**Dual-head CO2 laser cutter: product brief**

**Who and why**
- Sign makers, display builders and small furniture shops cut batches of like parts from acrylic and plywood. One cutting head is their bottleneck.
- They want an enclosed, floor-standing laser cutter with two heads that cut two like parts at once.

**Cutting**
- Work area 1300 x 900 mm, which either head can cover alone
- A 150 W laser source for each head
- 1000 mm/s across, 500 mm/s front to back, 5 m/s² on both
- Spacing of the heads set by the job file
- Cut position within 0.2 mm
- Sheets 3 to 20 mm thick, up to 50 kg on the cutting surface

**Handling**
- At least half of the cutting surface can be loaded without reaching into the cabinet
- Offcuts are removed without tools
- The main cover opens and shuts with one hand, at most 80 N

**Size and site**
- At most 2.3 m wide and 1.6 m deep over all fittings, and 1.8 m high with covers open
- At most 480 kg; it rolls into place and then stands level
- 220 V single phase, 2.5 kW, on a 16 A circuit
- Connects to the customer's 150 mm extraction hoses, chiller hoses of 8 mm bore and 6 mm air tubes
- Smoky, dusty workshop

**Safety**
- Laser class 1 to IEC 60825-1: opening anything that the operator opens in daily use stops both beams

**Business**
- 300 machines a year
- Middle of the market: cost matters, but so does steady cutting
- We are a general machine builder with machining, sheet-metal, welding, painting and assembly. Suppliers cover castings, mouldings, extrusions, electronics, optics and motion parts.

**Design reasoning**

**What the numbers ask for**

The hard cases are a wide beam that carries two heads at 5 m/s², 50 kg on a surface that comes out of the cabinet, and two 150 W beams that must stay inside it. At 300 machines a year, moulds and castings don't pay. I plan for sheet, tube, plate and bar, with dies only for two aluminium profiles.

**Where two long glass tubes go**

A 150 W tube is 80 mm across and 1650 long. Mounted on the gantry, two water-filled tubes would add about 20 kg to the 18 kg that I estimate for beam and heads. That needs 38 x 5 = 190 N, more than the 166 N of the drive chosen below. So the tubes stay still and mirrors carry the beams. They lie one behind the other, 102 apart, in a bay that overhangs the 1200 deep base at the rear.

If both beams came from one side on one line, the near head would block the far one. Offset beams would need two designs of head. I bring one beam from each end, so the heads are mirror images on one line. Each path has three mirrors and a 63.5 mm lens. All six mirrors use the same design of cell, with three fine screws and two springs.

**Keeping a 1.7 m gantry square**

The Y rails are 1660 apart, but the blocks at each end are only 80 apart, so a belt on one side would rack the beam. Two separate motors could fall out of step. One motor in the middle turns both sides through two equal 12 mm shafts, which twist alike. The beam is squared once, at the clamp couplings.

The beam is an 85 x 40 two-cell extrusion in 6063, 1690 long and about 6 kg. The same section in steel would add 12 kg. Two 0.9 kg heads at mid-span bend it by 18 x 1660³ / (48 x 69,000 x 320,000) = 0.08 mm.

The rails sit on 40 x 80 x 5 steel tubes, tapped after welding. The right rail is shimmed straight as the datum. The left is tightened as the gantry runs along it. This avoids milling a 2 m frame, at the cost of fitting time.

**Force and speed at the belts**

All three axes use a NEMA 23 stepper, a 20:60 belt reducer and a 24-tooth pulley, which moves the belt 72 mm a turn. Driven directly, a 200-step motor would move 0.36 mm a step. With the reducer it moves 0.12 mm.

- **Gantry:** 1.9 N m x 3 / 0.01146 m = 497 N holding. I count on a third, 166 N, at 500 mm/s. The need is 18 x 5 = 90 N plus rotor inertia and friction.
- **Heads:** 1.2 N m gives 314 N holding. At 1000 mm/s the motor turns at 2500 rpm, and I count on a fifth, 63 N. A 0.9 kg head needs 5 N, plus the same extras.

Each head has its own motor and belt, since a second head clamped to the first could not change its spacing from the job file. Both run on one size 15 rail. The reducer shafts and the outer ends of the cross shaft run in 6001 bearings.

**Focus without a lifting table**

A lifting table would need screws and guides under 50 kg. Moving the lens does the same for sheet. The lens tube slides 24 mm and is held by a thumb screw, which puts the focus 0.5 to 24.5 mm above the bed.

**A bed that comes to the operator**

With only a lid, the operator would reach 960 mm into the cabinet. Instead the bed slides out 600. It is a frame of 30 x 45 x 2 tube with a folded front bar, 25 loose aluminium blades and a bought honeycomb.

Drawn out with its load spread evenly, the bed's centre of mass lies 115 in front of its last support. Bed and sheet weigh about 785 N, so the two keepers hold down 785 x 115 / 400 = 226 N. The side tubes see about 27 N/mm² at the stop-screw hole.

Below the bed, sloped sheets lead the offcuts that fall through the honeycomb to a drawer that slides right out. Larger ones are picked off the bed. Two 150 mm ducts draw smoke down through the bed.

**Cabinet in two halves**

The rails lie at ±830, outside the lid opening's ±767. In a one-piece cabinet they would have to be fitted and shimmed through the side doors. So the base and upper body are separate weldments that meet at 635 mm, held by nine M6 screws. Most panels are 2 mm DC01, laser-cut and folded, with self-clinching nuts for threads, and are powder-coated.

The lid has 4 mm acrylic windows and two 600 N gas springs. Shut, the springs act 43 mm from the hinge. Pushed in, they press about a fifth harder than their rating and give 62 N m, which leaves about 50 N to lift at the front edge.

**Small metal parts**

Most motion and optical parts are milled, turned, sawn or laser-cut from 6061, and most of these are anodised. Shafts are C45. Plates with several fits have them cut from one zero. Sleeve and nozzle screw to a shoulder, so their cross holes are drilled with the threads home. Those pieces stay numbered pairs.

**Bought parts**

Rails, belts, pulleys, bearings, motors, tubes, optics, supplies, controller, locks, hinges, gas springs and castors are catalogue items.

**Leads, hoses and interlocks**

Six lines run side by side in the Y drag chain: two motor leads, two sensor leads and two air hoses. Each head has a smaller chain behind the beam. The 40 kV leads have grommets of their own. Every lead on the distribution board has its own socket, and sockets with different pins take different plugs.

Two relays in series enable the lasers. They follow the lid, bed and drawer switches, tube-bay cover and water flow. Pulled right out, the drawer leaves a hole of 455 x 76 in the front, and the drawn-out bed bares the blades under the heads. So each has a guard switch like the lid's behind the front apron, with a contact in each relay's loop. The emergency stop drops a contactor that latches out until the start button is pressed.

**Assembly and service**

1. Weld and coat the base; fit castors, feet, the bed and drawer switches and the control tray, which slides in through a side hatch.
2. Fit rails, gantry, heads and cross shaft, and square the beam.
3. Lower the upper body on and screw it down.
4. Fit tubes, fixed mirrors, controls, covers and lid.
5. Slide in the bed and drawer, then align the beams.

Tubes are reached under the rear cover, the gantry through two locked side doors.

**Check against the brief**

- **Work area:** missed by 100 mm across; each head travels 1300 x 900. It has its full range only with the other out of the way. The right head's range lies 100 further right, so only 1200 is open to either. Will the buyer accept that? If not, gantry and cabinet must grow by 100, to 2142 wide, and the mass be summed again.
- **Laser power:** met by the tubes' rating, 150 W each. The mirrors and lens take a little of it.
- **Speed and acceleration:** to be tested; the forces suffice on estimated masses.
- **Spacing from the job file:** met, down to 100 mm.
- **0.2 mm position:** to be tested. The steppers have no encoders.
- **3 to 20 mm sheet:** met for focus; cut quality at 20 mm to be tested.
- **50 kg:** met by calculation with the bed shut: spread evenly, it puts 27 N on each blade, with the honeycomb and the blade's own weight, so 27 x 932 / 8 / 327 = 10 N/mm², where 6063-T6 yields near 170. Drawn out, it is to be tested: the folded front bar is an open section and may twist under the front ends of the blades, and a load near the front edge pulls harder on the keepers than an even one. Both must be worked out before release; a closed bar would resist the twist.
- **Half the surface in the open:** met, 569 of 968 mm.
- **Offcuts without tools:** met for those on the bed and in the drawer. The sheets above it slope only 18°, so whether small pieces slide down is to be tested; if they stay, the slope must be steeper.
- **Cover force:** to be tested; about 50 N up and 60 N down. The 3 mm gap under the shut lid gives no grip, so the lid has two bow handles on its front, each wide enough for one hand.
- **Size:** met; 2042 wide over the emergency stop, 1478 deep over lid handles and hose tails, about 1570 high with the lid up.
- **Mass:** met at about 440 kg, summed over the parts, to be confirmed on the scales. Each castor carries 200 kg. Screw-down feet level the machine.
- **Supply:** to be tested; the supplies' ratings add up to 2 x 900 + 350 + 108 = 2258 W, and losses and power factor come on top. That leaves 242 W for losses, so input power and current must be summed from the makers' data; past 2.5 kW or 16 A, other supplies are needed.
- **Customer's hoses:** met; two 150 mm ducts, four tails for 8 mm bore and two push-in unions for 6 mm tube.
- **Class 1:** to be tested. Lid, tube-bay cover, bed and drawer each stop both beams. The switches of bed and drawer are rated to be off with their magnets 15 mm away. The bed's front bar, 30 deep, then still fills its opening, and the drawer's front still covers its own. The 3 mm gap over the bed remains, at the height of the cut, so the laser light that escapes there and beside the bed's magnet must still be measured; where it is too strong, the lid needs a lip over the gap, and the bed's magnet a shield behind it.
- **Cost:** not costed.

Other weak spots: only the controller keeps the heads apart, so a buffer must be added between them. The beam path varies by about 2.2 m between near and far corners, so cuts there must be compared. Against smoke and dust, the rails have only their blocks' wipers, and the fans have no filters. Filters must be added, and the life of rails and mirrors tested.

I haven't put any extra width into the model below; that waits for the buyer's answer.

design.py (build123d, millimetres) builds the pieces and their assembly, and ends with product, the parts list, where each made piece names the folder of its shop programs. Its other words: bodies: what moves as one, the first standing still; joins: how the copies of a body hold; joints: a tree, each at 0 in the pose drawn; stops: copies that meet at the end of a range; loops: pins that close a linkage; couples: gears, screws, belts and cables; cables: drawn only; order: each copy with the way it comes from, and how far; show: about six seconds of the product at work; carries: the load of its use; yearly: how many are made in a year; spec: the ratings, loads, sizes and flows of such a product; drives: what moves each axis; tools: tool points with their payload. Part 1 of 5:

FILE: design.py
"""Dual-head CO2 laser cutter, 1300 x 900, with two tubes of 150 W."""

import math
from collections import namedtuple
from contextlib import contextmanager

from build123d import *


X, Y, Z = Vector(1, 0, 0), Vector(0, 1, 0), Vector(0, 0, 1)
LEFT, RIGHT = SIDES = (-1, 1)
HAND = {LEFT: "left", RIGHT: "right"}
CUT = Mode.SUBTRACT
CLEAR = {3: 3.4, 4: 4.5, 5: 5.5, 6: 6.6, 8: 9, 16: 17.5}  # ISO 273 clearance holes
PITCH = {3: 0.5, 4: 0.7, 5: 0.8, 6: 1, 8: 1.25, 16: 2}  # ISO 261 coarse threads

LEAD_IN, RELIEF, SINK_D, SINK = 0.4, 2, 8, 4.2  # chamfer of a seat, undercut of a thread, counterbore for M4
CLINCH = {3: (4.2, 6.3, 1.5), 4: (5.4, 7.9, 2), 5: (6.4, 8.7, 2), 6: (8.7, 11, 4)}  # self-clinching nuts: shank, body, height
STUD_L, EYE_T = 12, 1  # flush self-clinching M5 earth studs, and their ring terminals
SLIDE_PLAY = 1.5  # a side, between welded pieces that slide
WASHERS = {4: (9, 4.3, 0.8), 5: (10, 5.3, 1), 6: (12, 6.4, 1.6)}  # ISO 7089: across, bore, thickness

# Cabinet. Its panels share one origin: on the floor, under the middle of the front.
THIN, SHEET, THICK = 1.5, 2, 3
WELD_GAP = 0.2
EDGE_BREAK = 0.3  # on all cut edges of sheet metal, by tumbling or by brushing the flat blank; drawn square
HALF_W, BASE_D, DEPTH = 1000, 1200, 1420
OPENING = 767
LEG_Z, BASE_Z, WAIST_LOW, WAIST_HIGH, SILL_Z, SEAM_Z, BROW_Z, TOP_Z = 90, 255, 440, 505, 590, 635, 875, 910
INSET, CREASE_Y, FLANGE, LIP = 25, 215, 30, 18
FLOOR_Z, DECK_Z = BASE_Z + THICK, SILL_Z + SHEET
INNER_X, INNER_Y, CEILING_Z = HALF_W - SHEET, BASE_D - SHEET, TOP_Z - SHEET
SLOPE_ANGLE = math.degrees(math.atan2(TOP_Z - BROW_Z, CREASE_Y))
SLOPE = Location((0, 0, BROW_Z), (SLOPE_ANGLE, 0, 0))  # y runs up the sloping top from the brow
ROOF = Location((0, 0, TOP_Z))
SEAM_X, SEAM_SIDE_Y = HALF_W - 19, (400, 730, 1060)
SEAM_Y, SEAM_REAR_X = BASE_D + 17, (-600, 0, 600)
BADGE, BADGE_X, BADGE_Z = 88, -892, 749

# Legs, castors and feet
LEG_X, LEG_W, LEG_L = 872, 140, 1080
LEG_LIP = 40  # the inner side is welded on above it
FOOT_Y, FOOT_D, FOOT_LIFT, FOOT_L = (95, 1105), 70, 22, 120
CASTOR_X, CASTOR_Y, CASTOR_PLATE, CASTOR_HOLES = 842, (190, 1010), 72, 52
WHEEL_D, WHEEL_W, TRAIL = 70, 28, 22
FOOT_PLATE = (126, 165, 20)

# Welded frame, funnel and decks
TUBE, TUBE_WALL, CROSS_H, RAIL_TUBE_H, RAIL_TUBE_WALL = 40, 3, 60, 80, 5
CROSS_Y = (50, 1010, 1160)
RAIL_TUBE_Y = (6, 1194)
FUNNEL_X, THROAT_X, THROAT_Z = 730, 205, 375
FUNNEL_Y = (CROSS_Y[0] + TUBE / 2, CROSS_Y[1] - TUBE / 2)
DUCT_D, DUCT_X, DUCT_Z, DUCT_L = 150, 130, 440, 270
GUIDE_Z, BED_STOP_Z, SILL_GAP = SEAM_Z + SLIDE_PLAY, 630, 3
KEEPER_X, KEEPER_TAB, KEEPER_TOE, PLUG_X, PLUG_D = (753, 795), (24, 50), 738, 778, 8
WAY_D, WAYS = 40, [(935, 120), (910, 560), (965, 1110)]  # cable ways through the side decks
INNER_WAY_X, MOTOR_WAY_X, REAR_WAY_Y = 660, 240, 1070  # and through the rear deck

# Drawer, bed and pulls
DRAWER_W, DRAWER_H, DRAWER_Z, DRAWER_PROUD = 474, 108, 338, 12
BIN_X, BIN_LOW, BIN_HIGH, BIN_END = 226, 290, 365, 985
PULL_W, PULL_H, PULL_CAP, PULL_DEEP, PULL_X = 98, 36, 9, 14, 317
PULL_CUT = (92, 26)
BED_X, BED_D, BED_BAR, BED_H = 765, 1030, 30, SEAM_Z - SILL_Z
BLADES, BLADE_PITCH, BLADE_T, BLADE_H, BLADE_SEAT = 25, 58, 5, 23, 9
BLADE_Y = (PULL_DEEP + 2, BED_D - BED_BAR - 1)  # it reaches into the front bar, which stops it before it can leave the rear comb
COMB_W, COMB_H = 20, 22
BED_OUT, BED_SCREW_X, RIVET_NUT = 600, 745, (9, 10, 0.5, 14)  # the nut's hole, head, head's height and length
BED_SCREW_Y = KEEPER_TAB[1] + BED_OUT + 5
CELL, CELL_WALL = 26, 1

# Lid, windows and gas springs
LID_OPEN, LID_X, LID_EDGE, HINGE_Y = 70, 765, 20, 710
LID_END, LID_LOW = HINGE_Y - 2, SEAM_Z + 3
HINGE_L, HINGE_LEAF, HINGE_T, HINGE_RISE, HINGE_HOLE = 50, 25, 4, 5, (15, 17)
LID_HINGE_X = (-585, -95, 95, 585)
HINGE_BAR, HINGE_TUBE = (1400, 20, 6), (50, 25)
HINGE_TUBE_Y = HINGE_Y + HINGE_HOLE[1] + (HINGE_BAR[1] + HINGE_TUBE[0]) / 2
WINDOW_X, PANE_T = 672, 4
NARROW, WIDE, SIDE_BATTEN, BATTEN_LIP = 35, 55, 38, 13
WINDOWS = {"large": (ROOF, 255, 625, 3), "narrow": (SLOPE, 50, 145, 2)}  # face, from, to, screws a side
BATTEN_SCREW_X = (-655, -350, 0, 350, 655)
HANDLE_X, HANDLE_Z, HANDLE_HOLES, HANDLE_BAR, HANDLE_H = 272, 735, 96, 10, 35
STILE, STILE_X, STILE_MITRE = 20, 725, SLOPE_ANGLE / 2
MITRE_OFF = (THIN + STILE / 2) * math.tan(math.radians(STILE_MITRE))  # from the crease to the mitre, along a stile's axis
LONG_STILE, SHORT_STILE = (CREASE_Y + MITRE_OFF, 702), (10, math.hypot(CREASE_Y, TOP_Z - BROW_Z) - MITRE_OFF)
GasSpring = namedtuple("GasSpring", "length stroke body newtons")
LID_SPRING = GasSpring(365, 140, 182, 600)
STRUT_ROD, STRUT_TUBE, STRUT_END, STRUT_GUIDE, BALL_D, BALL_RISE = 8, 18, 20, 20, 10, 11
STRUT_X = STILE_X + STILE / 2 + BALL_RISE
STRUT_Z, LUG_Y, LUG_W, LUG_T, BOSS_D = 872, 365, 36, 10, 18
BOSS_L = OPENING - STRUT_X - BALL_RISE
LIP_T, RIB_H = 6, 42
LID_AXIS = Vector(0, HINGE_Y, TOP_Z + HINGE_RISE)
LID = Pos(LID_AXIS) * Rot(-LID_OPEN, 0, 0) * Pos(-LID_AXIS)
STRUT_TOP = (LID * Pos(0, LUG_Y, STRUT_Z)).position
STRUT_Y = STRUT_TOP.Y + math.sqrt(LID_SPRING.length ** 2 - (STRUT_TOP.Z - STRUT_Z) ** 2)

# Guard switches, their magnets and the lid's rests: y runs up the slope
GUARD, GUARD_HOLES, GUARD_GAP = (26, 36, 13), [(19, -11), (19, 11)], 3.5
LID_GUARD_Y, PAD_L = 48, 40
BED_GUARD_X, DRAWER_GUARD_X = 11.5 * BLADE_PITCH, 170  # between two blades, and beside the drawer's pull
LID_BUFFER_AT, LID_BUFFER_D, LID_BUFFER_H, LID_BUFFER_STUD = (750, 100), 20, 15, 10
REST_T, REST_END, REST_TAB = 5, 795, 24
REST_Y, REST_TOP = (LID_GUARD_Y - PAD_L / 2, LID_BUFFER_AT[1] + REST_TAB / 2), -THIN - LID_BUFFER_H

# Doors, covers and the tube bay
DOOR_Y, DOOR_Z, DOOR_W, DOOR_H, DOOR_GAP, DOOR_HINGE = 730, 775, 740, 200, 2, 55
LOCK_D, LOCK_FLATS, LOCK_IN, CAM_L, CAM_PLAY = 19, 16, 30, 36, 0.6
SWING = 170  # the heads of a hinge's screws meet there
CAM_BACK, LOCK_WASHER = -9.1, (12, 4.3, 1)  # ISO 7093 M4
HATCH_Y, HATCH_Z, HATCH_W, HATCH_H = 530, 348, 860, 140
HATCH_SCREWS = [(u, v) for u in (-442, 442) for v in (-55, 55)]
SHELF_Z, BAY_RIM_Z = 696, 760
BAY_OPEN, BAY_HINGE_X, BAY_GUARD_X = 95, (-930, 0, 930), 800
BAY_AXIS = Vector(0, BASE_D + 1, TOP_Z + HINGE_RISE)
BAY_SPRING, BAY_LUG, BAY_STRUT_Y = GasSpring(205, 60, 102, 200), Vector(0, 1231, 892), 1250
BAY_LUG_OPEN = BAY_AXIS + (BAY_LUG - BAY_AXIS).rotate(Axis.X, BAY_OPEN)
BAY_STRUT_X = INNER_X - BOSS_L - BALL_RISE
BAY_STRUT_Z = BAY_LUG_OPEN.Z - math.sqrt(BAY_SPRING.length ** 2 - (BAY_LUG_OPEN.Y - BAY_STRUT_Y) ** 2)
PORT_X, PORT_Z, BAY_WAY, BAY_WAY_D = (870, 945), (715, 850), (972, 730), 30
BUTTON_D, BUTTON_Z, BUTTON_Y = 22, 850, {"Start button": 175, "Emergency stop": 240, "Key switch": 305}
BARB_D, BARB_Z, WATER_IN_X, WATER_OUT_X = 14, 722, 760, 700
BARB_X = (-WATER_IN_X, -WATER_OUT_X, WATER_OUT_X, WATER_IN_X)
BARB_L, WATER_HOSE = 18, 12
FAN, FAN_T, FAN_HOLES, FAN_X, FAN_Z = 120, 25, 105, 700, 400
GLAND_D, MAINS_AT, SWITCH_AT, AIR_IN_X, AIR_IN_Z = 20, (900, 330), (830, 330), (890, 930), 440
LIGHT_L, LIGHT_Z = 1000, 865

# Control panel: x, distance up the slope, width, height
KEYPAD = (880, 74, 165, 108)
METERS = [(x, 186, 58, 30) for x in (825, 921)]
USB_PORTS = [(x, 149, 26, 16) for x in (835, 921)]
BEZEL = 3

# Profile rails, size 15, with their blocks and rubber stops
RAIL, RAIL_WAIST, RAIL_PITCH, RAIL_SINK = 15, 11, 60, 5.3
BLOCK_H, BLOCK_W, BLOCK_L, BLOCK_STEEL, BLOCK_GAP, BLOCK_HOLES, BLOCK_DEEP = 28, 34, 61.4, 39.4, 4.3, 26, 5
Y_RAIL_X, Y_RAIL_Y, Y_RAIL_L, X_RAIL_L = 830, 570, 1040, 1480
Y_RAIL_Z = SILL_Z + RAIL_TUBE_H
STOP, STOP_L, STOP_SCREWS, BUFFER_T, BUFFER_OFF = 20, 18, 9, 6, 2

# Gantry: y counts from the line of the nozzles
GANTRY_Y, Y_TRAVEL = 295, (60, 960)
HEAD_X, X_TRAVEL = {LEFT: -115, RIGHT: 139}, {LEFT: (-700, 600), RIGHT: (-600, 700)}
END_X, END_Y, END_T, Y_BLOCKS = (765, 955), (-3, 125), 8, (20, 100)
EAR_X, EAR_Y = (740, 800), (-20, 15)  # the end plate's ear for the home sensor
END_Z = Y_RAIL_Z + BLOCK_H
BEAM_X, BEAM_Y, BEAM_H, BEAM_WALL, BEAM_WEB = 845, (40, 125), 40, 6, 3
BEAM_Z = END_Z + END_T
BEAM_TOP = BEAM_Z + BEAM_H
BEAM_SCREWS, BEAM_DOWELS = [(773, 56), (834, 60), (803, 100)], [(776, 110), (830, 48)]
DOWEL_SLOT_L, DOWEL_LINE = 6, Vector(BEAM_DOWELS[1]) - Vector(BEAM_DOWELS[0])  # the first dowel's slot points at the second dowel
DOWEL_SLOT_TURN = math.degrees(math.atan2(DOWEL_LINE.Y, DOWEL_LINE.X))
DOWEL_PROUD = 6  # under the beam
X_RAIL_Y = 52
CARRIAGE_Z = BEAM_TOP + BLOCK_H
CARRIAGE_W, CARRIAGE_T, CARRIAGE_END, CARRIAGE_OFF = 50, 6, 153, 10
GUTTER_L, GUTTER_W, GUTTER_SCREW_X, GUTTER_SCREW_Z = 1500, 30, (-700, -240, 240, 700), 30
SENSOR, SENSOR_L, SENSOR_HOLES = 18, 36, [(31, -5.5), (31, 5.5)]
X_SENSOR, Y_SENSOR = (752, 17.5), (1077, 693)  # each is passed sideways
GUTTER_WAYS, GUTTER_WAY_D, HOSE_BEND = (-25, 25), 14, 21  # where the air hoses rise into the drag chains
Chain = namedtuple("Chain", "width height inside floor bracket screw holes end")
X_CHAIN = Chain(18, 16, 10, 2, 24, 3, [(-5, 0), (5, 0)], 80)  # drag chain 10 x 10 inside
Y_CHAIN = Chain(52, 20, 40, 2.5, 30, 4, [(0, -12), (0, 12)], 640)  # drag chain 15 x 40 inside
X_CHAIN_Y, Y_CHAIN_X = BEAM_Y[1] + GUTTER_W / 2, WAYS[1][0]
CHAIN_LANES = {"air": (-16.5, -9.5), "motor": (-2.5, 4.5), "sensor": (11, 16.5)}  # side by side in the Y chain
END_WAY = (Y_CHAIN_X, 62, 22)  # x, y and diameter of the cable way

# HTD 3M belts and pulleys
TOOTH, BELT_W, BELT_BACK, BELT_LAND, BELT_TOOTH = 3, 15, 0.8, 0.38, 1.15
PINION, WHEEL, PULLEY, SHORT_BELT = 20, 60, 24, 85  # teeth
HUB_L, RIM_T, FACE_W = 8, 1, 17
PULLEY_MID = HUB_L + RIM_T + FACE_W / 2
PULLEY_R = PULLEY * TOOTH / (2 * math.pi)
HUBS = {PINION: 16, WHEEL: 28, PULLEY: 20}
FLAT, FLAT_L, SET_SCREW_L = 0.5, 12, 5
PAD_T, JAW_L, JAW_W, JAW_T, JAW_SCREW, JAW_OFF, Y_JAW_Y = 2, 40, 32, 8, 12, 5, 82
JAW_CHANNEL, JAW_LAND, JAW_TEETH, GROOVE_L, GROOVE_W, GROOVE_DEEP = 17, 1.3, 13, 16.6, 2, 2.2
X_SHAFT_Z = CARRIAGE_Z - PAD_T - BELT_BACK - PULLEY_R
Y_SHAFT_Z = BEAM_Z + BELT_BACK + PULLEY_R
LANE = {LEFT: 110, RIGHT: 85}
X_DRIVE, X_CENTRES = 814, 1575
Y_SHAFT_Y, Y_BELT_X, Y_CENTRES = CROSS_Y[2], 870, 1119
IDLER_RISE = X_SHAFT_Z - BEAM_TOP
FORK_W, FORK_GAP, FORK_H, FORK_X, FORK_ROOT, FORK_SCREWS = 28, 20, 22, (-7, 36), 16, [(25, -5), (25, 5)]
FORK_STEP, FORK_FOOT, FORK_SLOT, FORK_THICKER = 9, 10, 10, 2

# Belt reducer, one for each motor: z runs along the output shaft from the motor's face
CENTRES = 64.7
CASE_W, CASE_Y, PLATE_LOW, PLATE_T, ROOM, CASE_FLOOR = 72, (-36, 100), -54, 10, 28, 10
CASE_TOP = PLATE_T + ROOM + CASE_FLOOR
WHEEL_ROOM, PINION_ROOM, PILOT_BORE = 65, 36, 38.5
MOTOR_SLIDE, NUT_POCKET = 6, (16, 7.2, 6.5)  # the motor slides 4.5 inward to free the belt and 1.5 outward to tighten it
SLIDE_MID = CENTRES - 1.5
CASE_SCREWS = [(u * 29, v) for u in SIDES for v in (-29, 68)]
CASE_DOWELS, DOWEL_D, DOWEL_L, CASE_SINK = [(-30, 29), (30, 56)], 4, 16, 6
MOUNT_SCREWS = [(u * 20, -43) for u in SIDES]
SHAFT, SHOULDER, BEARING_D, BEARING_W, BEARING_RACE, BEARING_GROOVE, BEARING_LIP = 12, 15, 28, 8, 17.1, 15.3, 24  # bearing 6001
BEARING_SEAT, JOURNAL, SHAFT_END = BEARING_D + 0.01, SHAFT + 0.01, SHAFT - 0.02  # 28 H7, 12 m5, and 12 f7 for hubs
END_PLAY = 0.2  # of a reducer's shaft, behind the bearing in its case
X_SHAFT_OUT = 51
MOTOR, MOTOR_HOLES, MOTOR_PILOT, MOTOR_SHAFT, MOTOR_SHAFT_L, MOTOR_FLANGE = 56.4, 47.14, 38.1, 8, 37, 5  # NEMA 23
X_MOTOR_L, Y_MOTOR_L, SHORT_BELT_Z = 56, 76, 20
Y_DRIVE_X, COUPLING_X, COUPLING_D, COUPLING_L = 22, (62, 750), 25, 34
PILLOW_X, PILLOW_T, PILLOW_W, PILLOW_FOOT, PILLOW_SCREW = 820, 20, 38, (64, 12), 25
STUB_COLLAR, STUB_END = PILLOW_X + PILLOW_T - 2 * BEARING_W, Y_BELT_X + 11
BRACKET_T = 5

# Optics: a mirror's z runs backward from its face
RAY_Z, RAY_X = CARRIAGE_Z, 925
LASER_D, LASER_L, LASER_Y = 80, 1650, {LEFT: 1258, RIGHT: 1360}
CRADLE_X = {LEFT: (-470, 410), RIGHT: (-410, 470)}
CRADLE_W, CRADLE_T, CRADLE_SCREW, CRADLE_LOW, CRADLE_EAR, LINER = 104, 15, 47, -62, 30, 2
SADDLE_FOOT, PULL_SCREW, JACK_SCREW, JACK_L = (80, 8, 20), 10, 23, 20  # two jack screws and two pull screws set a saddle 4 up or down
SHIFT = 5  # slots let each tube and each mirror on a post move so far either way
MIRROR_D, MIRROR_T, RING_D, RING_T, APERTURE = 25, 3, 27, 7, 23
CELL_W, CELL_T, CELL_LIP, CELL_GAP = 45, 10, 1.5, 2
CELL_BACK, SEAT = CELL_T - CELL_LIP, CELL_LIP + CELL_GAP
ADJUSTERS, ADJUSTER_PITCH = [(-17, 17), (17, 17), (17, -17)], 0.5
SPRINGS, SPRING_L, ADJUSTER_L = [(-18, 6), (18, 6)], 8, 20
STAND_DROP, STAND_OUT, STAND_WINDOW, POST_D = 42, 21, (34, 22), 20
POST_H = RAY_Z - STAND_DROP - BEAM_Z
PLINTH_D, PLINTH_SCREW = 60, 18

# Head: z counts from the ray
HEAD_W, HEAD_ENTRY, HEAD_NOSE, HEAD_LOW, HEAD_BORE = 46, 28, 20, -34, 16
HEAD_SCREWS = [(-21, -27), (-15, -14)]
HEAD_PLATE_W, HEAD_PLATE_H, HEAD_PLATE_T, HEAD_PLATE_SCREW = 90, 72, 10, 17
FLAG_SCREWS = [(-25, -21), (-25, -39), (-25, -57), (38, -39), (38, -57)]
FLAG_TOP, FLAG_STEP = -15, (CARRIAGE_OFF - HEAD_ENTRY - 1, HEAD_LOW - 0.5)
SLEEVE_D, SLEEVE_COLLAR, SLEEVE_LOW, SLEEVE_THREAD, SPIGOT = 31, 35, -79, 28, 7
BARREL_D, BARREL_Z, LOCK_Z, FOCUS = 25, (-106, -58), -72, (-3, 21)
BARREL_FLAT, BARREL_PLAY, FOCUS_SCREW_L = BARREL_D / 2 - 0.6, 0.08, 10
LENS_D, LENS_T, LENS_Z, NOZZLE_THREAD = 20, 2, -73, 22
BARREL_TAPPED, SPACER_THREAD, SPACER_SLOT = -91, (-98, -93), (3, 1.5)
NOZZLE_TIP, NOZZLE_CONE, NOZZLE_BORE, ORIFICE, AIR_Z = -131, 14, 12, 3, -112
HOSE_LOOP = [(18, 115, 796), (24, 60, 814), (30, 10, 802), (30, 0, 760), (24, 0, 705), (23.5, 0, 680)]  # inward, rearward, height
O_RING = (16, 2, 1.6)  # bore, cord, squeezed height

# Electrics. A unit: length, width, height, and its places on the tray
TRAY_X, TRAY_W, TRAY_L, TRAY_H, TRAY_FOOT = 790, 330, 790, 20, 25
TRAY_SCREWS = [(u, v * (TRAY_L / 2 + 15)) for u in (-145, -15) for v in SIDES]  # driven from under the floor, beside the leg
UNITS = {"Controller": (180, 120, 35, [(-50, -310)]), "Stepper driver": (118, 76, 34, [(-80, -170), (-80, -50), (-80, 70)]),
         "Motor supply": (215, 115, 30, [(-35, 205)]), "Logic supply": (129, 97, 30, [(80, 50)])}
LASER_SUPPLY, SUPPLY_X, SUPPLY_Z = (290, 190, 90), 425, 395  # each hangs in the rear apron, on the side of its tube's anode
SUPPLY_TRAY, SUPPLY_OPENING, SUPPLY_SCREWS = (380, 236), (330, 204), (356, 180)
UNIT_EAR = 6
BOARD, BOARD_AT, STANDOFF = (150, 80, 1.6), (85, -130), 10
BOARD_HOLES = [(x, y) for x in (-70, 0, 70) for y in (-35, 35)]
BOARD_POSTS = [(BOARD_AT[0] + x, BOARD_AT[1] + y) for x, y in BOARD_HOLES]
SOCKET_ROWS = {-24: ("24 V in", "controller", "light", "left fan", "right fan", "emergency stop", "key switch", "start button", "contactor"),
               24: ("left lid", "right lid", "left flow", "right flow", "protect inputs", "left enable", "right enable", "bay cover", "bed", "drawer")}
SOCKET_SPAN = 120
SOCKETS = {name: (round(SOCKET_SPAN * (k / (len(names) - 1) - 0.5)), y) for y, names in SOCKET_ROWS.items() for k, name in enumerate(names)}  # J1 to J19
BREAKER_X, CONTACTOR_X, LOOM_Z = -25, 25, 400
MAINS_LEAD = 9  # H05VV-F 3G1.5, 16 A
SIGNAL_LANE, MAINS_LANE, LANE_Z = 1050, 1090, 272  # along the floor behind the funnel
DIN_AT, DIN_L, DIN_W, DIN_H = (40, 335), 150, 35, 7.5  # EN 60715 top-hat rail
FLOW_AT, FLOW_SWITCH, FLOW_SCREWS = (600, 1309), (50, 26, 32), 36


# ---------------------------------------------------------------- features

def at(x=0, y=0, z=0, way=Z, across=None):
    """A place whose z points along way and whose x points across."""
    return Plane((x, y, z), across or (Y if abs(way.X) > 0.9 else X), way).location


def square_to(axis, level):
    """The sketch plane at that level of an axis: (y, z) on X, (x, z) on Y, (x, y) on Z."""
    return Plane.YZ.offset(level) if axis == X else Plane.XZ.offset(-level) if axis == Y else Plane.XY.offset(level)


def corners(w, h=None, x=0, y=0):
    return [(x + u * w / 2, y + v * (h or w) / 2) for u, v in ((-1, -1), (1, -1), (1, 1), (-1, 1))]


def row(count, pitch):
    return [(k - (count - 1) / 2) * pitch for k in range(count)]


def both_sides(half):
    """An outline from its right half."""
    return half + [(-u, v) for u, v in reversed(half)]


def prism(axis, outline, start, end, radius=0, mode=Mode.ADD):
    """Sketches an outline, rounds its corners and extrudes it along an axis."""
    with BuildSketch(square_to(axis, start)) as profile:
        Polygon(*outline, align=None)
        if radius:
            fillet(profile.vertices(), radius)
    extrude(profile.sketch, end - start, dir=axis, mode=mode)


def brick(xs, ys, zs, mode=Mode.ADD, on=Location()):
    with Locations(on * Pos(sum(xs) / 2, sum(ys) / 2, sum(zs) / 2)):
        Box(abs(xs[1] - xs[0]), abs(ys[1] - ys[0]), abs(zs[1] - zs[0]), mode=mode)


def span(size, middle=0):
    return middle - size / 2, middle + size / 2


def bosses(points, way, d, length, mode=Mode.ADD, on=Location()):
    with Locations(*[on * at(*p, way) for p in points]):
        Cylinder(d / 2, length, align=(Align.CENTER, Align.CENTER, Align.MIN), mode=mode)


def holes(points, way, d, depth, on=Location()):
    bosses(points, way, d, depth, CUT, on)


def slots(points, length, width, top, depth, turn=0):
    """Slots along x, or turned from it, cut down from a height."""
    with BuildSketch(Plane.XY.offset(top)) as outline:
        with Locations(*points):
            SlotOverall(length, width, rotation=turn)
    extrude(outline.sketch, -depth, mode=CUT)


def level(points, z):
    return [(x, y, z) for x, y in points]


def turned(profile, mode=Mode.ADD):
    """Revolves an outline of (diameter, z) about Z."""
    with BuildSketch(Plane.XZ) as half:
        Polygon(*[(d / 2, z) for d, z in profile], align=None)
    revolve(half.sketch, Axis.Z, mode=mode)


def ring(outer, bore, low, high):
    turned([(bore, low), (outer, low), (outer, high), (bore, high)])


def hexagon(flats, low, high, mode=Mode.ADD):
    with BuildSketch(Plane.XY.offset(low)) as profile:
        RegularPolygon(flats / 2, 6, major_radius=False)
    extrude(profile.sketch, high - low, mode=mode)


def beside(path, gap):
    """The path that runs a gap to the left of another."""
    points = [Vector(*p) for p in path]
    lefts = [Z.cross(b - a).normalized() for a, b in zip(points, points[1:])]
    moved = [p + (a + b) * (gap / (1 + a.dot(b))) for p, a, b in zip(points, lefts[:1] + lefts, lefts + lefts[-1:])]
    return [(p.X, p.Y) for p in moved]


def folded(axis, path, start, end, t=SHEET):
    """Extrudes a folded sheet that lies left of a path. A bend's inside radius is one thickness, a shallow crease's two."""
    other = beside(path, t)
    with BuildSketch(square_to(axis, start)) as profile:
        Polygon(*path, *reversed(other), align=None)
        for k in range(1, len(path) - 1):
            a, b, c = (Vector(*p) for p in path[k - 1:k + 2])
            inside, outside = (other[k], path[k]) if (b - a).cross(c - b).Z > 0 else (path[k], other[k])
            radius = t if (b - a).get_angle(c - b) > 30 else 2 * t
            fillet(profile.vertices().sort_by_distance((*inside, 0))[0], radius)
            fillet(profile.vertices().sort_by_distance((*outside, 0))[0], radius + t)
    extrude(profile.sketch, end - start, dir=axis)


def box_tube(axis, w, h, wall, start, end):
    prism(axis, corners(w, h), start, end, 1.5 * wall)
    prism(axis, corners(w - 2 * wall, h - 2 * wall), start, end, 0.5 * wall, CUT)


def mirrored(piece):
    with BuildPart() as other:
        add(piece)
        mirror(about=Plane.YZ, mode=Mode.REPLACE)
    return other.part


def rail_holes(length):
    return row(int(length // RAIL_PITCH) + 1, RAIL_PITCH)


def stop_places(length):
    return span(length + 2 * (BUFFER_OFF + BUFFER_T) + STOP_L)


def stop_holes(length):
    return [x for middle in stop_places(length) for x in span(STOP_SCREWS, middle)]


def hinge_holes(spots, y, z):
    return [(x + u * HINGE_HOLE[0], y, z) for x in spots for u in SIDES]


def unit_screws(length, x=0, y=0):
    return [(x + s * (length / 2 + UNIT_EAR), y) for s in SIDES]


def tray_holes():
    return [p for length, _, _, spots in UNITS.values() for spot in spots for p in unit_screws(length, *spot)]


def holes_of(place, points):
    """Where the holes of a part in that place meet what it is screwed to."""
    return [tuple((place * Pos(*p)).position) for p in points]


def fixed_mirror(side):
    """Turns the ray from its tube to the front."""
    back = Vector(side, 1, 0).normalized()
    return at(side * RAY_X, LASER_Y[side], RAY_Z, back, Z.cross(back))


def gantry_mirror(side):
    """Turns the ray along the beam."""
    back = Vector(side, -1, 0).normalized()
    return at(side * RAY_X, 0, RAY_Z, back, Z.cross(back))


def post_under(place):
    foot = (place * Pos(0, 0, -STAND_OUT)).position
    return foot.X, foot.Y


# ---------------------------------------------------------------- hardware in the panels

DOOR_HOLES = [s * DOOR_HINGE + u * HINGE_HOLE[0] for s in SIDES for u in SIDES]
BAY_SWITCH, BAY_MAGNET = at(BAY_GUARD_X, DEPTH - SHEET, BAY_RIM_Z, -Y, -Z), at(BAY_GUARD_X, DEPTH - SHEET, BAY_RIM_Z + GUARD_GAP, -Y, Z)
BAY_LOCK = at(0, DEPTH, BAY_RIM_Z + LOCK_IN, Y)
BED_SWITCH, BED_MAGNET = at(BED_GUARD_X, SHEET, SILL_Z - SILL_GAP, Y, -Z), at(BED_GUARD_X, SHEET, SILL_Z - SILL_GAP + GUARD_GAP, Y, Z)
DRAWER_SWITCH = at(DRAWER_GUARD_X, INSET + SHEET, BIN_HIGH + SLIDE_PLAY, Y, Z)
DRAWER_MAGNET = at(DRAWER_GUARD_X, INSET + SHEET, BIN_HIGH + SLIDE_PLAY - GUARD_GAP, Y, -Z)
DECK_BRACKET = at(Y_CHAIN_X, Y_CHAIN.end - Y_CHAIN.bracket / 2, 0, Z, Y)
END_BRACKET = at(Y_CHAIN_X, END_Y[1] - Y_CHAIN.bracket / 2, 0, -Z, Y)
GUTTER_BRACKETS = [Pos(s * (X_CHAIN.end - X_CHAIN.bracket / 2), GUTTER_W / 2) for s in SIDES]
NUTS = {  # self-clinching nuts: thread, places on the face that bears them, and the way that this face looks
    "Rear apron": [(4, [(x, INNER_Y, z) for s in SIDES for x, z in corners(*SUPPLY_SCREWS, s * SUPPLY_X, SUPPLY_Z)], -Y)],
    **{f"{HAND[s].title()} apron": [(4, [(s * (INNER_X - INSET), HATCH_Y + u, HATCH_Z + v) for u, v in HATCH_SCREWS], X * -s),
                                    (6, [(s * SEAM_X, y, SEAM_Z - SHEET) for y in SEAM_SIDE_Y], -Z)] for s in SIDES},
    **{f"{HAND[s].title()} wall": [(4, [(s * INNER_X, DOOR_Y + DOOR_W / 2 + HINGE_HOLE[1], DOOR_Z + v) for v in DOOR_HOLES], X * -s)] for s in SIDES},
    "Supply tray": [(4, level(unit_screws(LASER_SUPPLY[0]), -SHEET), -Z)],
    "Control tray": [(4, level(tray_holes() + unit_screws(DIN_L - 30, *DIN_AT), TRAY_H - SHEET), -Z), (3, level(BOARD_POSTS, TRAY_H - SHEET), -Z),
                     (5, level(TRAY_SCREWS, SHEET), Z)],
    "Chain gutter": [(3, [p for place in GUTTER_BRACKETS for p in holes_of(place, X_CHAIN.holes)], -Z)],
    **{panel: [(4, hinge_holes([x], BAY_AXIS.Y - HINGE_HOLE[1], CEILING_Z), -Z)] for panel, x in zip(("Left hood", "Top panel", "Right hood"), BAY_HINGE_X)},
    "Bay cover": [(4, hinge_holes(BAY_HINGE_X, BAY_AXIS.Y + HINGE_HOLE[1], CEILING_Z), -Z)],
    "Bulkhead": [(6, [(x, SEAM_Y, SEAM_Z + SHEET) for x in SEAM_REAR_X], Z), (4, [(x, BASE_D, z) for x, z in unit_screws(LIGHT_L, 0, LIGHT_Z)], Y)],
    "Side door": [(4, [(x, -HINGE_HOLE[1], -SHEET) for x in DOOR_HOLES], -Z)],
}
EARTH_STUDS = {
    "Rear apron": at(MAINS_AT[0], INNER_Y, 385, -Y), "Bulkhead": at(680, BASE_D, 880, Y), "Bay cover": at(680, 1250, CEILING_Z, -Z),
    "Top panel": at(749, 815, CEILING_Z, -Z), "Lid skin": at(749, 688, TOP_Z - THIN, -Z), "Side door": at(0, -50, -SHEET, -Z),
    **{f"{HAND[s].title()} wall": at(s * INNER_X, 1150, DOOR_Z, X * -s) for s in SIDES},
}


def clinch_holes(piece, t=SHEET):
    for d, points, way in NUTS.get(piece, []):
        holes(points, -way, CLINCH[d][0], t)
    if piece in EARTH_STUDS:
        holes([(0, 0, 0)], -Z, 5, t, EARTH_STUDS[piece])


# ---------------------------------------------------------------- base

WAIST = [(0, SEAM_Z), (0, WAIST_HIGH), (INSET, WAIST_LOW), (INSET, BASE_Z)]  # inward from the outer face, and height
WAIST_OUTLINE = both_sides([(HALF_W - u, z) for u, z in WAIST])


def make_floor():
    with BuildPart() as floor:
        brick(span(2 * (INNER_X - INSET)), (INSET + SHEET, INNER_Y), (BASE_Z, FLOOR_Z))
        holes([(TRAY_X + u, HATCH_Y + v, BASE_Z) for u, v in TRAY_SCREWS], Z, CLEAR[5], THICK)
    return floor.part


def drawer_opening(margin=0):
    """Without a margin its sill, sides and head are flush with the insides of the runners."""
    high = BIN_HIGH + SLIDE_PLAY - BIN_LOW
    prism(Y, corners(2 * (BIN_X + SLIDE_PLAY + margin), high + 2 * margin, 0, BIN_LOW + high / 2), 0, FUNNEL_Y[0], 1, CUT)


def make_front_apron():
    with BuildPart() as apron:
        folded(X, WAIST, -HALF_W, HALF_W)
        prism(Y, WAIST_OUTLINE, -1, 2 * INSET, mode=Mode.INTERSECT)
        brick(span(2 * OPENING), (0, SHEET), (SILL_Z - SILL_GAP, SEAM_Z), CUT)
        drawer_opening()
        for place in (BED_SWITCH, DRAWER_SWITCH):
            holes(level(GUARD_HOLES, 0), -Z, CLEAR[4], SHEET, place)
    return apron.part


def make_left_apron():
    behind_front = beside([(0, TOP_Z), *WAIST[1:]], SHEET + WELD_GAP)
    with BuildPart() as apron:
        folded(Y, [(u - HALF_W, z) for u, z in [(FLANGE, SEAM_Z), *WAIST]], 0, INNER_Y)
        prism(X, [*behind_front, (-1, BASE_Z), (-1, TOP_Z)], -HALF_W - 1, 0, mode=CUT)
        prism(X, corners(HATCH_W, HATCH_H, HATCH_Y, HATCH_Z), -HALF_W, 0, 5, CUT)
        clinch_holes("Left apron")
    return apron.part


def make_right_apron():
    return mirrored(make_left_apron())


def make_rear_apron():
    with BuildPart() as apron:
        folded(X, [(BASE_D, BASE_Z), (BASE_D, SEAM_Z - SHEET), (BASE_D + FLANGE, SEAM_Z - SHEET)], -HALF_W, HALF_W)
        prism(Y, WAIST_OUTLINE, INNER_Y - 1, DEPTH, mode=Mode.INTERSECT)
        holes([(s * DUCT_X, INNER_Y, DUCT_Z) for s in SIDES], Y, DUCT_D + 2 * WELD_GAP, SHEET)
        holes([(x, INNER_Y, z) for s in SIDES for x, z in corners(FAN_HOLES, FAN_HOLES, s * FAN_X, FAN_Z)], Y, 6, SHEET)
        holes([(x, SEAM_Y, SEAM_Z) for x in SEAM_REAR_X], -Z, CLEAR[6], SHEET)
        holes([(MAINS_AT[0], INNER_Y, MAINS_AT[1])], Y, GLAND_D + 0.5, SHEET)
        clinch_holes("Rear apron")
        for s in SIDES:
            prism(Y, corners(*SUPPLY_OPENING, s * SUPPLY_X, SUPPLY_Z), INNER_Y, BASE_D, 5, CUT)
        holes([(SWITCH_AT[0], INNER_Y, SWITCH_AT[1])], Y, BUTTON_D + 0.5, SHEET)
        holes([(x, INNER_Y, AIR_IN_Z) for x in AIR_IN_X], Y, BARB_D + 0.5, SHEET)
        with BuildSketch(square_to(Y, INNER_Y)):
            with Locations(*[(s * FAN_X, FAN_Z + v) for s in SIDES for v in row(9, 11)]):
                SlotOverall(92, 6.5)
        extrude(amount=SHEET, dir=Y, mode=CUT)
    return apron.part


def foot_holes(end):
    """Where the foot and the castor's screws lie at one end of a leg, from the leg's middle. The castor is on the +x side."""
    return (0, FOOT_Y[end] - BASE_D / 2), corners(CASTOR_HOLES, CASTOR_HOLES, LEG_X - CASTOR_X, CASTOR_Y[end] - BASE_D / 2)


def make_leg():
    high = BASE_Z - LEG_Z
    with BuildPart() as leg:
        folded(Y, [(-LEG_W / 2, high), (-LEG_W / 2, 0), (LEG_W / 2, 0), (LEG_W / 2, LEG_LIP)], *span(LEG_L - 2 * THICK), THICK)
        for foot, castor in map(foot_holes, (0, 1)):
            holes(level([foot], 0), Z, CLEAR[16], THICK)
            holes(level(castor, 0), Z, CLEAR[6], THICK)
    return leg.part


def make_leg_side():
    with BuildPart() as side:
        brick((LEG_W / 2 - THICK, LEG_W / 2), span(LEG_L - 2 * THICK), (LEG_LIP, BASE_Z - LEG_Z))
    return side.part


def make_leg_cap():
    with BuildPart() as cap:
        brick(span(LEG_W), span(THICK), (0, BASE_Z - LEG_Z))
        fillet(cap.edges().filter_by(Axis.Y).group_by(Axis.Z)[0], 2 * THICK)
    return cap.part


def make_foot_plate():
    (_, foot), castor = foot_holes(0)
    w, length, t = FOOT_PLATE
    with BuildPart() as plate:
        prism(Z, corners(w, length, 0, length / 2 - 25), *span(t), 5)
        holes([(0, 0, -t / 2)], Z, 16, t)
        holes([(x, y - foot, -t / 2) for x, y in castor], Z, 6, t)
    return plate.part


def make_cross_tube():
    with BuildPart() as tube:
        box_tube(X, TUBE, CROSS_H, TUBE_WALL, -INNER_X, INNER_X)
    return tube.part


def make_post():
    with BuildPart() as tube:
        box_tube(Z, TUBE, TUBE, TUBE_WALL, 0, SILL_Z - CROSS_H - FLOOR_Z)
    return tube.part


def make_bed_runner():
    with BuildPart() as tube:
        box_tube(Y, TUBE, TUBE, TUBE_WALL, *FUNNEL_Y)
    return tube.part


def make_rail_tube():
    """Carries a Y rail, its stops and a bearing block."""
    along = rail_holes(Y_RAIL_L) + stop_holes(Y_RAIL_L)
    with BuildPart() as tube:
        box_tube(Y, TUBE, RAIL_TUBE_H, RAIL_TUBE_WALL, *RAIL_TUBE_Y)
        holes([(0, Y_RAIL_Y + y, RAIL_TUBE_H / 2) for y in along], -Z, 4, RAIL_TUBE_WALL)
        holes([(0, Y_SHAFT_Y + s * PILLOW_SCREW, RAIL_TUBE_H / 2) for s in SIDES], -Z, 5, RAIL_TUBE_WALL)
        holes([(-TUBE / 2, Y_SENSOR[0] + v, Y_SENSOR[1] - u - SILL_Z - RAIL_TUBE_H / 2) for u, v in SENSOR_HOLES], X, 3, 2 * RAIL_TUBE_WALL)
    return tube.part


def make_front_funnel_wall():
    with BuildPart() as wall:
        brick(span(2 * FUNNEL_X), (FUNNEL_Y[0] - SHEET, FUNNEL_Y[0]), (FLOOR_Z, SILL_Z - CROSS_H))
        drawer_opening(SHEET + WELD_GAP)
    return wall.part


def make_rear_funnel_wall():
    with BuildPart() as wall:
        brick(span(2 * FUNNEL_X), (FUNNEL_Y[1], FUNNEL_Y[1] + SHEET), (FLOOR_Z, SILL_Z - CROSS_H))
        holes([(s * DUCT_X, FUNNEL_Y[1], DUCT_Z) for s in SIDES], Y, DUCT_D - 3 * SHEET, SHEET)
    return wall.part


def make_funnel_slope():
    with BuildPart() as slope:
        folded(Y, [(-FUNNEL_X, SILL_Z - 15), (-FUNNEL_X, SILL_Z - TUBE - 5), (-THROAT_X, THROAT_Z)], *span(FUNNEL_Y[1] - FUNNEL_Y[0]))
    return slope.part


def make_duct():
    """Takes a 150 mm exhaust hose."""
    with BuildPart() as duct:
        ring(DUCT_D, DUCT_D - 2 * SHEET, 0, DUCT_L)
    return duct.part


def make_drawer_runner():
    web, toe, top = -BIN_X - SLIDE_PLAY, 20 - BIN_X, BIN_HIGH + SLIDE_PLAY
    with BuildPart() as runner:
        folded(Y, [(toe, BIN_LOW), (web, BIN_LOW), (web, top), (toe, top)], *span(FUNNEL_Y[1] - INSET - SHEET))
    return runner.part


def make_side_deck():
    with BuildPart() as deck:
        brick((Y_RAIL_X + TUBE / 2, INNER_X), (SHEET, INNER_Y), span(SHEET))
        holes(level(WAYS, -SHEET / 2), Z, WAY_D, SHEET)
        holes(level(Y_CHAIN.holes, -SHEET / 2), Z, Y_CHAIN.screw, SHEET, DECK_BRACKET)
    return deck.part


def make_rear_deck():
    """Its upstand is the bed's stop."""
    with BuildPart() as deck:
        folded(X, [(BED_D, BED_STOP_Z), (BED_D, SILL_Z), (INNER_Y, SILL_Z)], *span(2 * Y_RAIL_X - TUBE))
        holes([(x, REAR_WAY_Y, SILL_Z) for x in (-INNER_WAY_X, MOTOR_WAY_X, INNER_WAY_X)], Z, WAY_D, SHEET)
    return deck.part


def make_right_bed_guide():
    with BuildPart() as guide:
        folded(Y, [(Y_RAIL_X - TUBE / 2, GUIDE_Z), (BED_X + SLIDE_PLAY, GUIDE_Z), (BED_X + SLIDE_PLAY, SILL_Z)], SHEET, BED_D)
    return guide.part


def make_left_bed_guide():
    return mirrored(make_right_bed_guide())


def make_bed_keeper():
    """Plug-welded on a guide. It holds the drawn-out bed down, and its toe meets the bed's stop screw."""
    (inner, outer), (front, heel) = KEEPER_X, KEEPER_TAB
    with BuildPart() as keeper:
        prism(Z, [(KEEPER_TOE, front), (outer, front), (outer, BED_D), (inner, BED_D), (inner, heel), (KEEPER_TOE, heel)], *span(THICK), 2)
        holes([(PLUG_X, (front + BED_D) / 2 + y, -THICK / 2) for y in row(9, 120)], Z, PLUG_D, THICK)
    return keeper.part


def make_drive_pedestal():
    high = Y_SHAFT_Z + MOUNT_SCREWS[0][1] - DECK_Z
    with BuildPart() as pedestal:
        folded(Y, [(0, high + 15), (0, 0), (60, 0)], *span(60), BRACKET_T)
        holes([(0, u, high) for u, _ in MOUNT_SCREWS], X, 5, BRACKET_T)
    return pedestal.part


def make_idler_bracket():
    """Its top, at z = 0, carries a Y idler's fork; it is welded to the rail tube's outer face."""
    wall = Y_RAIL_X + TUBE / 2 - Y_BELT_X
    with BuildPart() as bracket:
        folded(Y, [(20, 0), (wall, 0), (wall, -80)], *span(26), BRACKET_T)
        holes([(v, 0, 0) for _, v in FORK_SCREWS], -Z, 4, BRACKET_T)
    return bracket.part


def make_hatch_cover():
    with BuildPart() as cover:
        with BuildSketch():
            RectangleRounded(HATCH_W + 48, HATCH_H + 24, 6)
            with GridLocations(16, 60, 36, 2):
                SlotOverall(46, 5.5, rotation=90, mode=CUT)
        extrude(amount=SHEET)
        holes(level(HATCH_SCREWS, 0), Z, CLEAR[4], SHEET)
    return cover.part


def make_supply_tray():
    """Carries a laser supply on its face z = 0, and shuts its opening in the rear apron."""
    with BuildPart() as plate:
        prism(Z, corners(*SUPPLY_TRAY), -SHEET, 0, 6)
        holes(level(corners(*SUPPLY_SCREWS), 0), -Z, CLEAR[4], SHEET)
        clinch_holes("Supply tray")
    return plate.part


def make_control_tray():
    end = TRAY_L / 2
    with BuildPart() as plate:
        folded(X, [(-end - TRAY_FOOT, 0), (-end, 0), (-end, TRAY_H - SHEET), (end, TRAY_H - SHEET), (end, 0), (end + TRAY_FOOT, 0)], *span(TRAY_W))
        clinch_holes("Control tray")
    return plate.part


def make_distribution_board():
    with BuildPart() as board:
        brick(span(BOARD[0]), span(BOARD[1]), (0, BOARD[2]))
        holes(level(BOARD_HOLES, 0), Z, 3.2, BOARD[2])
    return board.part


# ---------------------------------------------------------------- drawer and bed

def make_drawer_front():
    """A shallow pan; its face lies on y = 0."""
    with BuildPart() as front:
        folded(X, [(DRAWER_PROUD, DRAWER_H / 2), (0, DRAWER_H / 2), (0, -DRAWER_H / 2), (DRAWER_PROUD, -DRAWER_H / 2)], *span(DRAWER_W - 4 * SHEET))
        folded(Z, [(-DRAWER_W / 2, DRAWER_PROUD), (-DRAWER_W / 2, 0), (DRAWER_W / 2, 0), (DRAWER_W / 2, DRAWER_PROUD)], *span(DRAWER_H - 4 * SHEET))
        prism(Y, corners(*PULL_CUT), 0, SHEET, mode=CUT)
    return front.part


def make_drawer_bin():
    with BuildPart() as bin_:
        folded(Y, [(-BIN_X, BIN_HIGH), (-BIN_X, BIN_LOW), (BIN_X, BIN_LOW), (BIN_X, BIN_HIGH)], INSET - DRAWER_PROUD + SHEET, BIN_END, THIN)
    return bin_.part


def make_drawer_back():
    with BuildPart() as back:
        prism(Y, corners(2 * BIN_X, BIN_HIGH - BIN_LOW), 0, THIN, 2 * THIN)
    return back.part


def make_drawer_magnet_pad():
    """Welded behind the drawer's front, it brings the magnet under its switch; z = 0 bears the magnet."""
    with BuildPart() as pad:
        prism(Z, corners(14, GUARD[1], GUARD_HOLES[0][0]), -DRAWER_PROUD, 0, 2)
        holes(level(GUARD_HOLES, 0), -Z, 4, DRAWER_PROUD)
    return pad.part


def make_bed_front():
    with BuildPart() as bar:
        folded(X, [(BED_BAR, BED_H), (0, BED_H), (0, 0), (BED_BAR, 0)], -BED_X, BED_X)
        brick(span(GUARD[1] + 2, BED_GUARD_X), (0, SHEET + GUARD[2] + 1), (0, 5), CUT)  # the magnet looks down through it
        holes(level(GUARD_HOLES, 0), -Z, CLEAR[4], SHEET, Pos(0, 0, -SILL_Z) * BED_MAGNET)
        for s in SIDES:
            prism(Y, corners(*PULL_CUT, s * PULL_X, BED_H / 2), 0, SHEET, mode=CUT)
    return bar.part


def make_bed_side():
    """The right one; the left one lies on its back."""
    with BuildPart() as bar:
        box_tube(Y, BED_BAR, BED_H, SHEET, BED_BAR, BED_D - BED_BAR)
        holes([(BED_SCREW_X - BED_X + BED_BAR / 2, BED_SCREW_Y, -BED_H / 2)], Z, RIVET_NUT[0], BED_H)  # the lower hole vents the tube
    return bar.part


def make_bed_back():
    with BuildPart() as bar:
        box_tube(X, BED_BAR, BED_H, SHEET, -BED_X, BED_X)
    return bar.part


def make_blade_comb():
    with BuildPart() as comb:
        folded(X, [(0, 0), (COMB_W, 0), (COMB_W, COMB_H)], *span(2 * (BED_X - BED_BAR)))
        with Locations(*[(x, COMB_W, BLADE_SEAT + COMB_H / 2) for x in row(BLADES, BLADE_PITCH)]):
            Box(BLADE_T + 0.6, 4 * SHEET, COMB_H, mode=CUT)
    return comb.part


BLADE_SECTION = both_sides([(BLADE_T / 2, 0), (BLADE_T / 2, BLADE_H - 5), (0.6, BLADE_H)])


def make_blade():
    with BuildPart() as blade:
        prism(Y, BLADE_SECTION, *span(BLADE_Y[1] - BLADE_Y[0]))
    return blade.part


# ---------------------------------------------------------------- upper body

def roof_line(end, low=SEAM_Z):
    """The outer face from the rear, over the slope and down the front."""
    return [(end, TOP_Z), (CREASE_Y, TOP_Z), (0, BROW_Z), (0, low)]


def make_left_hood():
    with BuildPart() as hood:
        folded(X, roof_line(BASE_D, SEAM_Z + 1), -HALF_W, -OPENING)
        clinch_holes("Left hood")
    return hood.part


def make_right_hood():
    with BuildPart() as hood:
        folded(X, roof_line(BASE_D, SEAM_Z + 1), OPENING, HALF_W)
        clinch_holes("Right hood")
        for x, up, w, h in (KEYPAD, *METERS, *USB_PORTS):
            brick(span(w - 2 * BEZEL, x), span(h - 2 * BEZEL, up), span(4 * SHEET), CUT, SLOPE)
    return hood.part


def make_left_wall():
    bay = [(INNER_Y, SEAM_Z), (INNER_Y, SHELF_Z), (DEPTH - SHEET - 2, SHELF_Z), (DEPTH - SHEET, SHELF_Z + 2), (DEPTH - SHEET, CEILING_Z - 2)]
    _, crease, brow, foot = beside(roof_line(DEPTH), SHEET)
    outline = [*bay, (DEPTH - SHEET - 2, CEILING_Z), crease, (brow[0] + 2, brow[1]), (brow[0], brow[1] - 2), foot]
    with BuildPart() as wall:
        folded(Y, [(-HALF_W, TOP_Z), (-HALF_W, SEAM_Z), (FLANGE - HALF_W, SEAM_Z)], 0, DEPTH)
        prism(X, outline, -HALF_W - 1, 0, mode=Mode.INTERSECT)
        prism(X, corners(DOOR_W, DOOR_H, DOOR_Y, DOOR_Z), -HALF_W, 0, 3, CUT)
        holes([(-SEAM_X, y, SEAM_Z) for y in SEAM_SIDE_Y], Z, CLEAR[6], SHEET)
        clinch_holes("Left wall")
    return wall.part


def make_right_wall():
    with BuildPart() as wall:
        add(mirrored(make_left_wall()))
        holes([(HALF_W, y, BUTTON_Z) for y in BUTTON_Y.values()], -X, BUTTON_D + 0.5, SHEET)  # IEC 60947-5-1 panel holes
    return wall.part

def make_hood_lip():
    """The edge of the opening, with an ear for the gas spring and a notch for the lid's rest."""
    _, crease, brow, _ = beside(roof_line(HINGE_Y), SHEET)
    end, knee, nose, _ = beside(roof_line(HINGE_TUBE_Y + HINGE_TUBE[0] / 2 + 8), LIP)
    ear = [(STRUT_Y - 40, end[1]), (STRUT_Y - 16, STRUT_Z - 14), (STRUT_Y + 16, STRUT_Z - 14), (STRUT_Y + 40, end[1])]
    with BuildPart() as lip:
        prism(X, [(end[0], CEILING_Z), crease, brow, (SHEET, nose[1] - 2), knee, *ear, end], *span(LIP_T), 3)
        holes([(-LIP_T / 2, STRUT_Y, STRUT_Z)], X, CLEAR[8], LIP_T)
        brick(span(LIP_T), (REST_Y[0] - WELD_GAP, REST_Y[1] + WELD_GAP), (REST_TOP - REST_T, REST_TOP), CUT, SLOPE)
    return lip.part


def make_lid_rest():
    """Carries a guard switch beside the lid, and a buffer on the tab that reaches under it."""
    (front, back), toe = REST_Y, LID_BUFFER_AT[0] - LID_BUFFER_D / 2
    with BuildPart() as rest:
        prism(Z, [(OPENING, front), (REST_END, front), (REST_END, back), (toe, back), (toe, back - REST_TAB), (OPENING, back - REST_TAB)], *span(REST_T), 2.5)
        holes([(*LID_BUFFER_AT, -REST_T / 2)], Z, 6, REST_T)
        holes(level(GUARD_HOLES, -REST_T / 2), Z, 4, REST_T, Pos(OPENING, LID_GUARD_Y))
    return rest.part


def make_hood_rib():
    """Backs the gas spring's ear."""
    with BuildPart() as rib:
        prism(Y, [(OPENING + LIP_T, CEILING_Z - RIB_H), (INNER_X, CEILING_Z - LIP), (INNER_X, CEILING_Z), (OPENING + LIP_T, CEILING_Z)], *span(THICK))
    return rib.part


def make_strut_boss():
    with BuildPart() as boss:
        ring(BOSS_D, 8, 0, BOSS_L)
    return boss.part


def make_top_panel():
    with BuildPart() as panel:
        folded(X, [(BASE_D, TOP_Z), (HINGE_Y + 2, TOP_Z), (HINGE_Y + 2, TOP_Z - LIP)], -OPENING, OPENING)
        holes(hinge_holes(LID_HINGE_X, HINGE_Y + HINGE_HOLE[1], TOP_Z), -Z, CLEAR[4], SHEET)
        clinch_holes("Top panel")
    return panel.part


def make_hinge_bar():
    length, w, t = HINGE_BAR
    with BuildPart() as bar:
        Box(length, w, t)
        holes(hinge_holes(LID_HINGE_X, 0, t / 2), -Z, 4, t)
    return bar.part


def make_hinge_tube():
    """Spans the opening behind the hinges, which the gas springs pull up with 930 N."""
    with BuildPart() as tube:
        box_tube(X, *HINGE_TUBE, TUBE_WALL, -OPENING, OPENING)
    return tube.part


def make_bulkhead():
    """The chamber's rear wall, with these at each end: a port for a ray, a way for an anode's lead, and another for all other leads."""
    with BuildPart() as wall:
        folded(X, [(INNER_Y, CEILING_Z), (INNER_Y, SEAM_Z), (BASE_D + FLANGE, SEAM_Z)], -INNER_X, INNER_X)
        for s in SIDES:
            prism(Y, corners(PORT_X[1] - PORT_X[0], PORT_Z[1] - PORT_Z[0], s * sum(PORT_X) / 2, sum(PORT_Z) / 2), INNER_Y, BASE_D, 5, CUT)
        holes([(s * x, INNER_Y, BAY_WAY[1]) for s in SIDES for x in (INNER_WAY_X, BAY_WAY[0])], Y, BAY_WAY_D, SHEET)
        clinch_holes("Bulkhead")
    return wall.part


def make_tube_shelf():
    low = SHELF_Z - SHEET
    with BuildPart() as shelf:
        folded(X, [(BASE_D, low), (DEPTH, low), (DEPTH, BAY_RIM_Z)], -HALF_W, HALF_W)
        holes([(x, DEPTH, BARB_Z) for x in BARB_X], -Y, BARB_D + 0.5, SHEET)
        holes(level(GUARD_HOLES, 0), -Z, CLEAR[4], SHEET, BAY_SWITCH)
        for s in SIDES:
            post_x, post_y = post_under(fixed_mirror(s))
            slots([(x, post_y) for x in span(2 * PLINTH_SCREW, post_x)], CLEAR[4] + 2 * SHIFT, CLEAR[4], SHELF_Z, SHEET)
            slots([(x, LASER_Y[s]) for x in CRADLE_X[s]], CLEAR[5] + 2 * (JACK_SCREW + SHIFT), CLEAR[5], SHELF_Z, SHEET, 90)
            holes([(x, FLOW_AT[1], low) for x in span(FLOW_SCREWS, s * FLOW_AT[0])], Z, CLEAR[4], SHEET)
    return shelf.part


def lock_hole(place):
    with BuildSketch(Plane(place)) as hole:
        Circle(LOCK_D / 2 + 0.2)
        Rectangle(LOCK_FLATS + 0.4, 2 * LOCK_D, mode=Mode.INTERSECT)
    extrude(hole.sketch, -SHEET, mode=CUT)


def make_bay_cover():
    with BuildPart() as cover:
        folded(X, [(DEPTH + 15, BAY_RIM_Z + 4), (DEPTH, BAY_RIM_Z + 4), (DEPTH, TOP_Z), (BASE_D + 2, TOP_Z)], -HALF_W, HALF_W)
        clinch_holes("Bay cover")
        holes(level(GUARD_HOLES, 0), -Z, CLEAR[4], SHEET, BAY_MAGNET)
        lock_hole(BAY_LOCK)
    return cover.part


def make_bay_lug():
    with BuildPart() as lug:
        prism(X, both_sides([(12, -13), (LUG_W / 2, CEILING_Z - BAY_LUG.Z)]), *span(LIP_T), 2)
        holes([(-LIP_T / 2, 0, 0)], X, 8, LIP_T)
    return lug.part


def make_side_door():
    """Its outer face lies on z = 0, its hinge line along x at y = 0."""
    half = DOOR_H / 2 - DOOR_GAP
    with BuildPart() as door:
        folded(Y, [(half, -14), (half, 0), (-half, 0), (-half, -14)], DOOR_GAP - DOOR_W, -DOOR_GAP)
        clinch_holes("Side door")
        lock_hole(Pos(0, LOCK_IN - DOOR_W))
    return door.part


def make_door_stop():
    with BuildPart() as stop:
        prism(Z, corners(120, 30), 0, SHEET, 3)
    return stop.part


def make_badge():
    with BuildPart() as badge:
        prism(Z, corners(BADGE), 0, THICK, 2)
    return badge.part


# ---------------------------------------------------------------- lid, drawn shut

def battens(window):
    """A window's four battens: name, place on the window's face, and where its screws lie along it."""
    _, low, high, count = WINDOWS[window]
    length = high - low + NARROW + WIDE
    name = "Long side batten" if window == "large" else "Short side batten"
    return [("Narrow batten", Pos(0, low - NARROW / 2) * Rot(0, 0, 180), BATTEN_SCREW_X), ("Wide batten", Pos(0, high + WIDE / 2), BATTEN_SCREW_X),
            *[(name, Pos(s * (WINDOW_X + SIDE_BATTEN / 2), low - NARROW + length / 2) * Rot(0, 0, -90 * s), row(count, length / count)) for s in SIDES]]


NUTS.update({name: [(4, [(x, 0, -SHEET) for x in along], -Z)] for window in WINDOWS for name, _, along in battens(window)})


def window_screws(window):
    return [tuple((place * Pos(u, 0)).position) for _, place, along in battens(window) for u in along]


def make_lid_skin():
    with BuildPart() as skin:
        folded(X, [(LID_END, TOP_Z - 14), *roof_line(LID_END, LID_LOW), (15, LID_LOW)], -LID_X, LID_X, THIN)
        for window, (face, start, end, _) in WINDOWS.items():
            brick(span(2 * WINDOW_X), (start, end), span(4 * THIN), CUT, face)
            holes(window_screws(window), -Z, CLEAR[4], THIN, face)
        holes(hinge_holes(LID_HINGE_X, HINGE_Y - HINGE_HOLE[1], TOP_Z), -Z, CLEAR[4], THIN)
        holes([(x, 0, HANDLE_Z) for s in SIDES for x in span(HANDLE_HOLES, s * HANDLE_X)], Y, CLEAR[4], THIN)
        clinch_holes("Lid skin", THIN)
    return skin.part


def make_lid_cheek():
    line = roof_line(LID_END - THIN, LID_LOW + THIN)
    with BuildPart() as cheek:
        prism(X, beside(line, THIN) + beside(line, LID_EDGE)[::-1], *span(THIN), 2)
        brick(span(THIN), span(REST_TAB + 10, LID_BUFFER_AT[1]), (-2 * LID_EDGE, REST_TOP + 5), CUT, SLOPE)  # clears the lid's rest
    return cheek.part
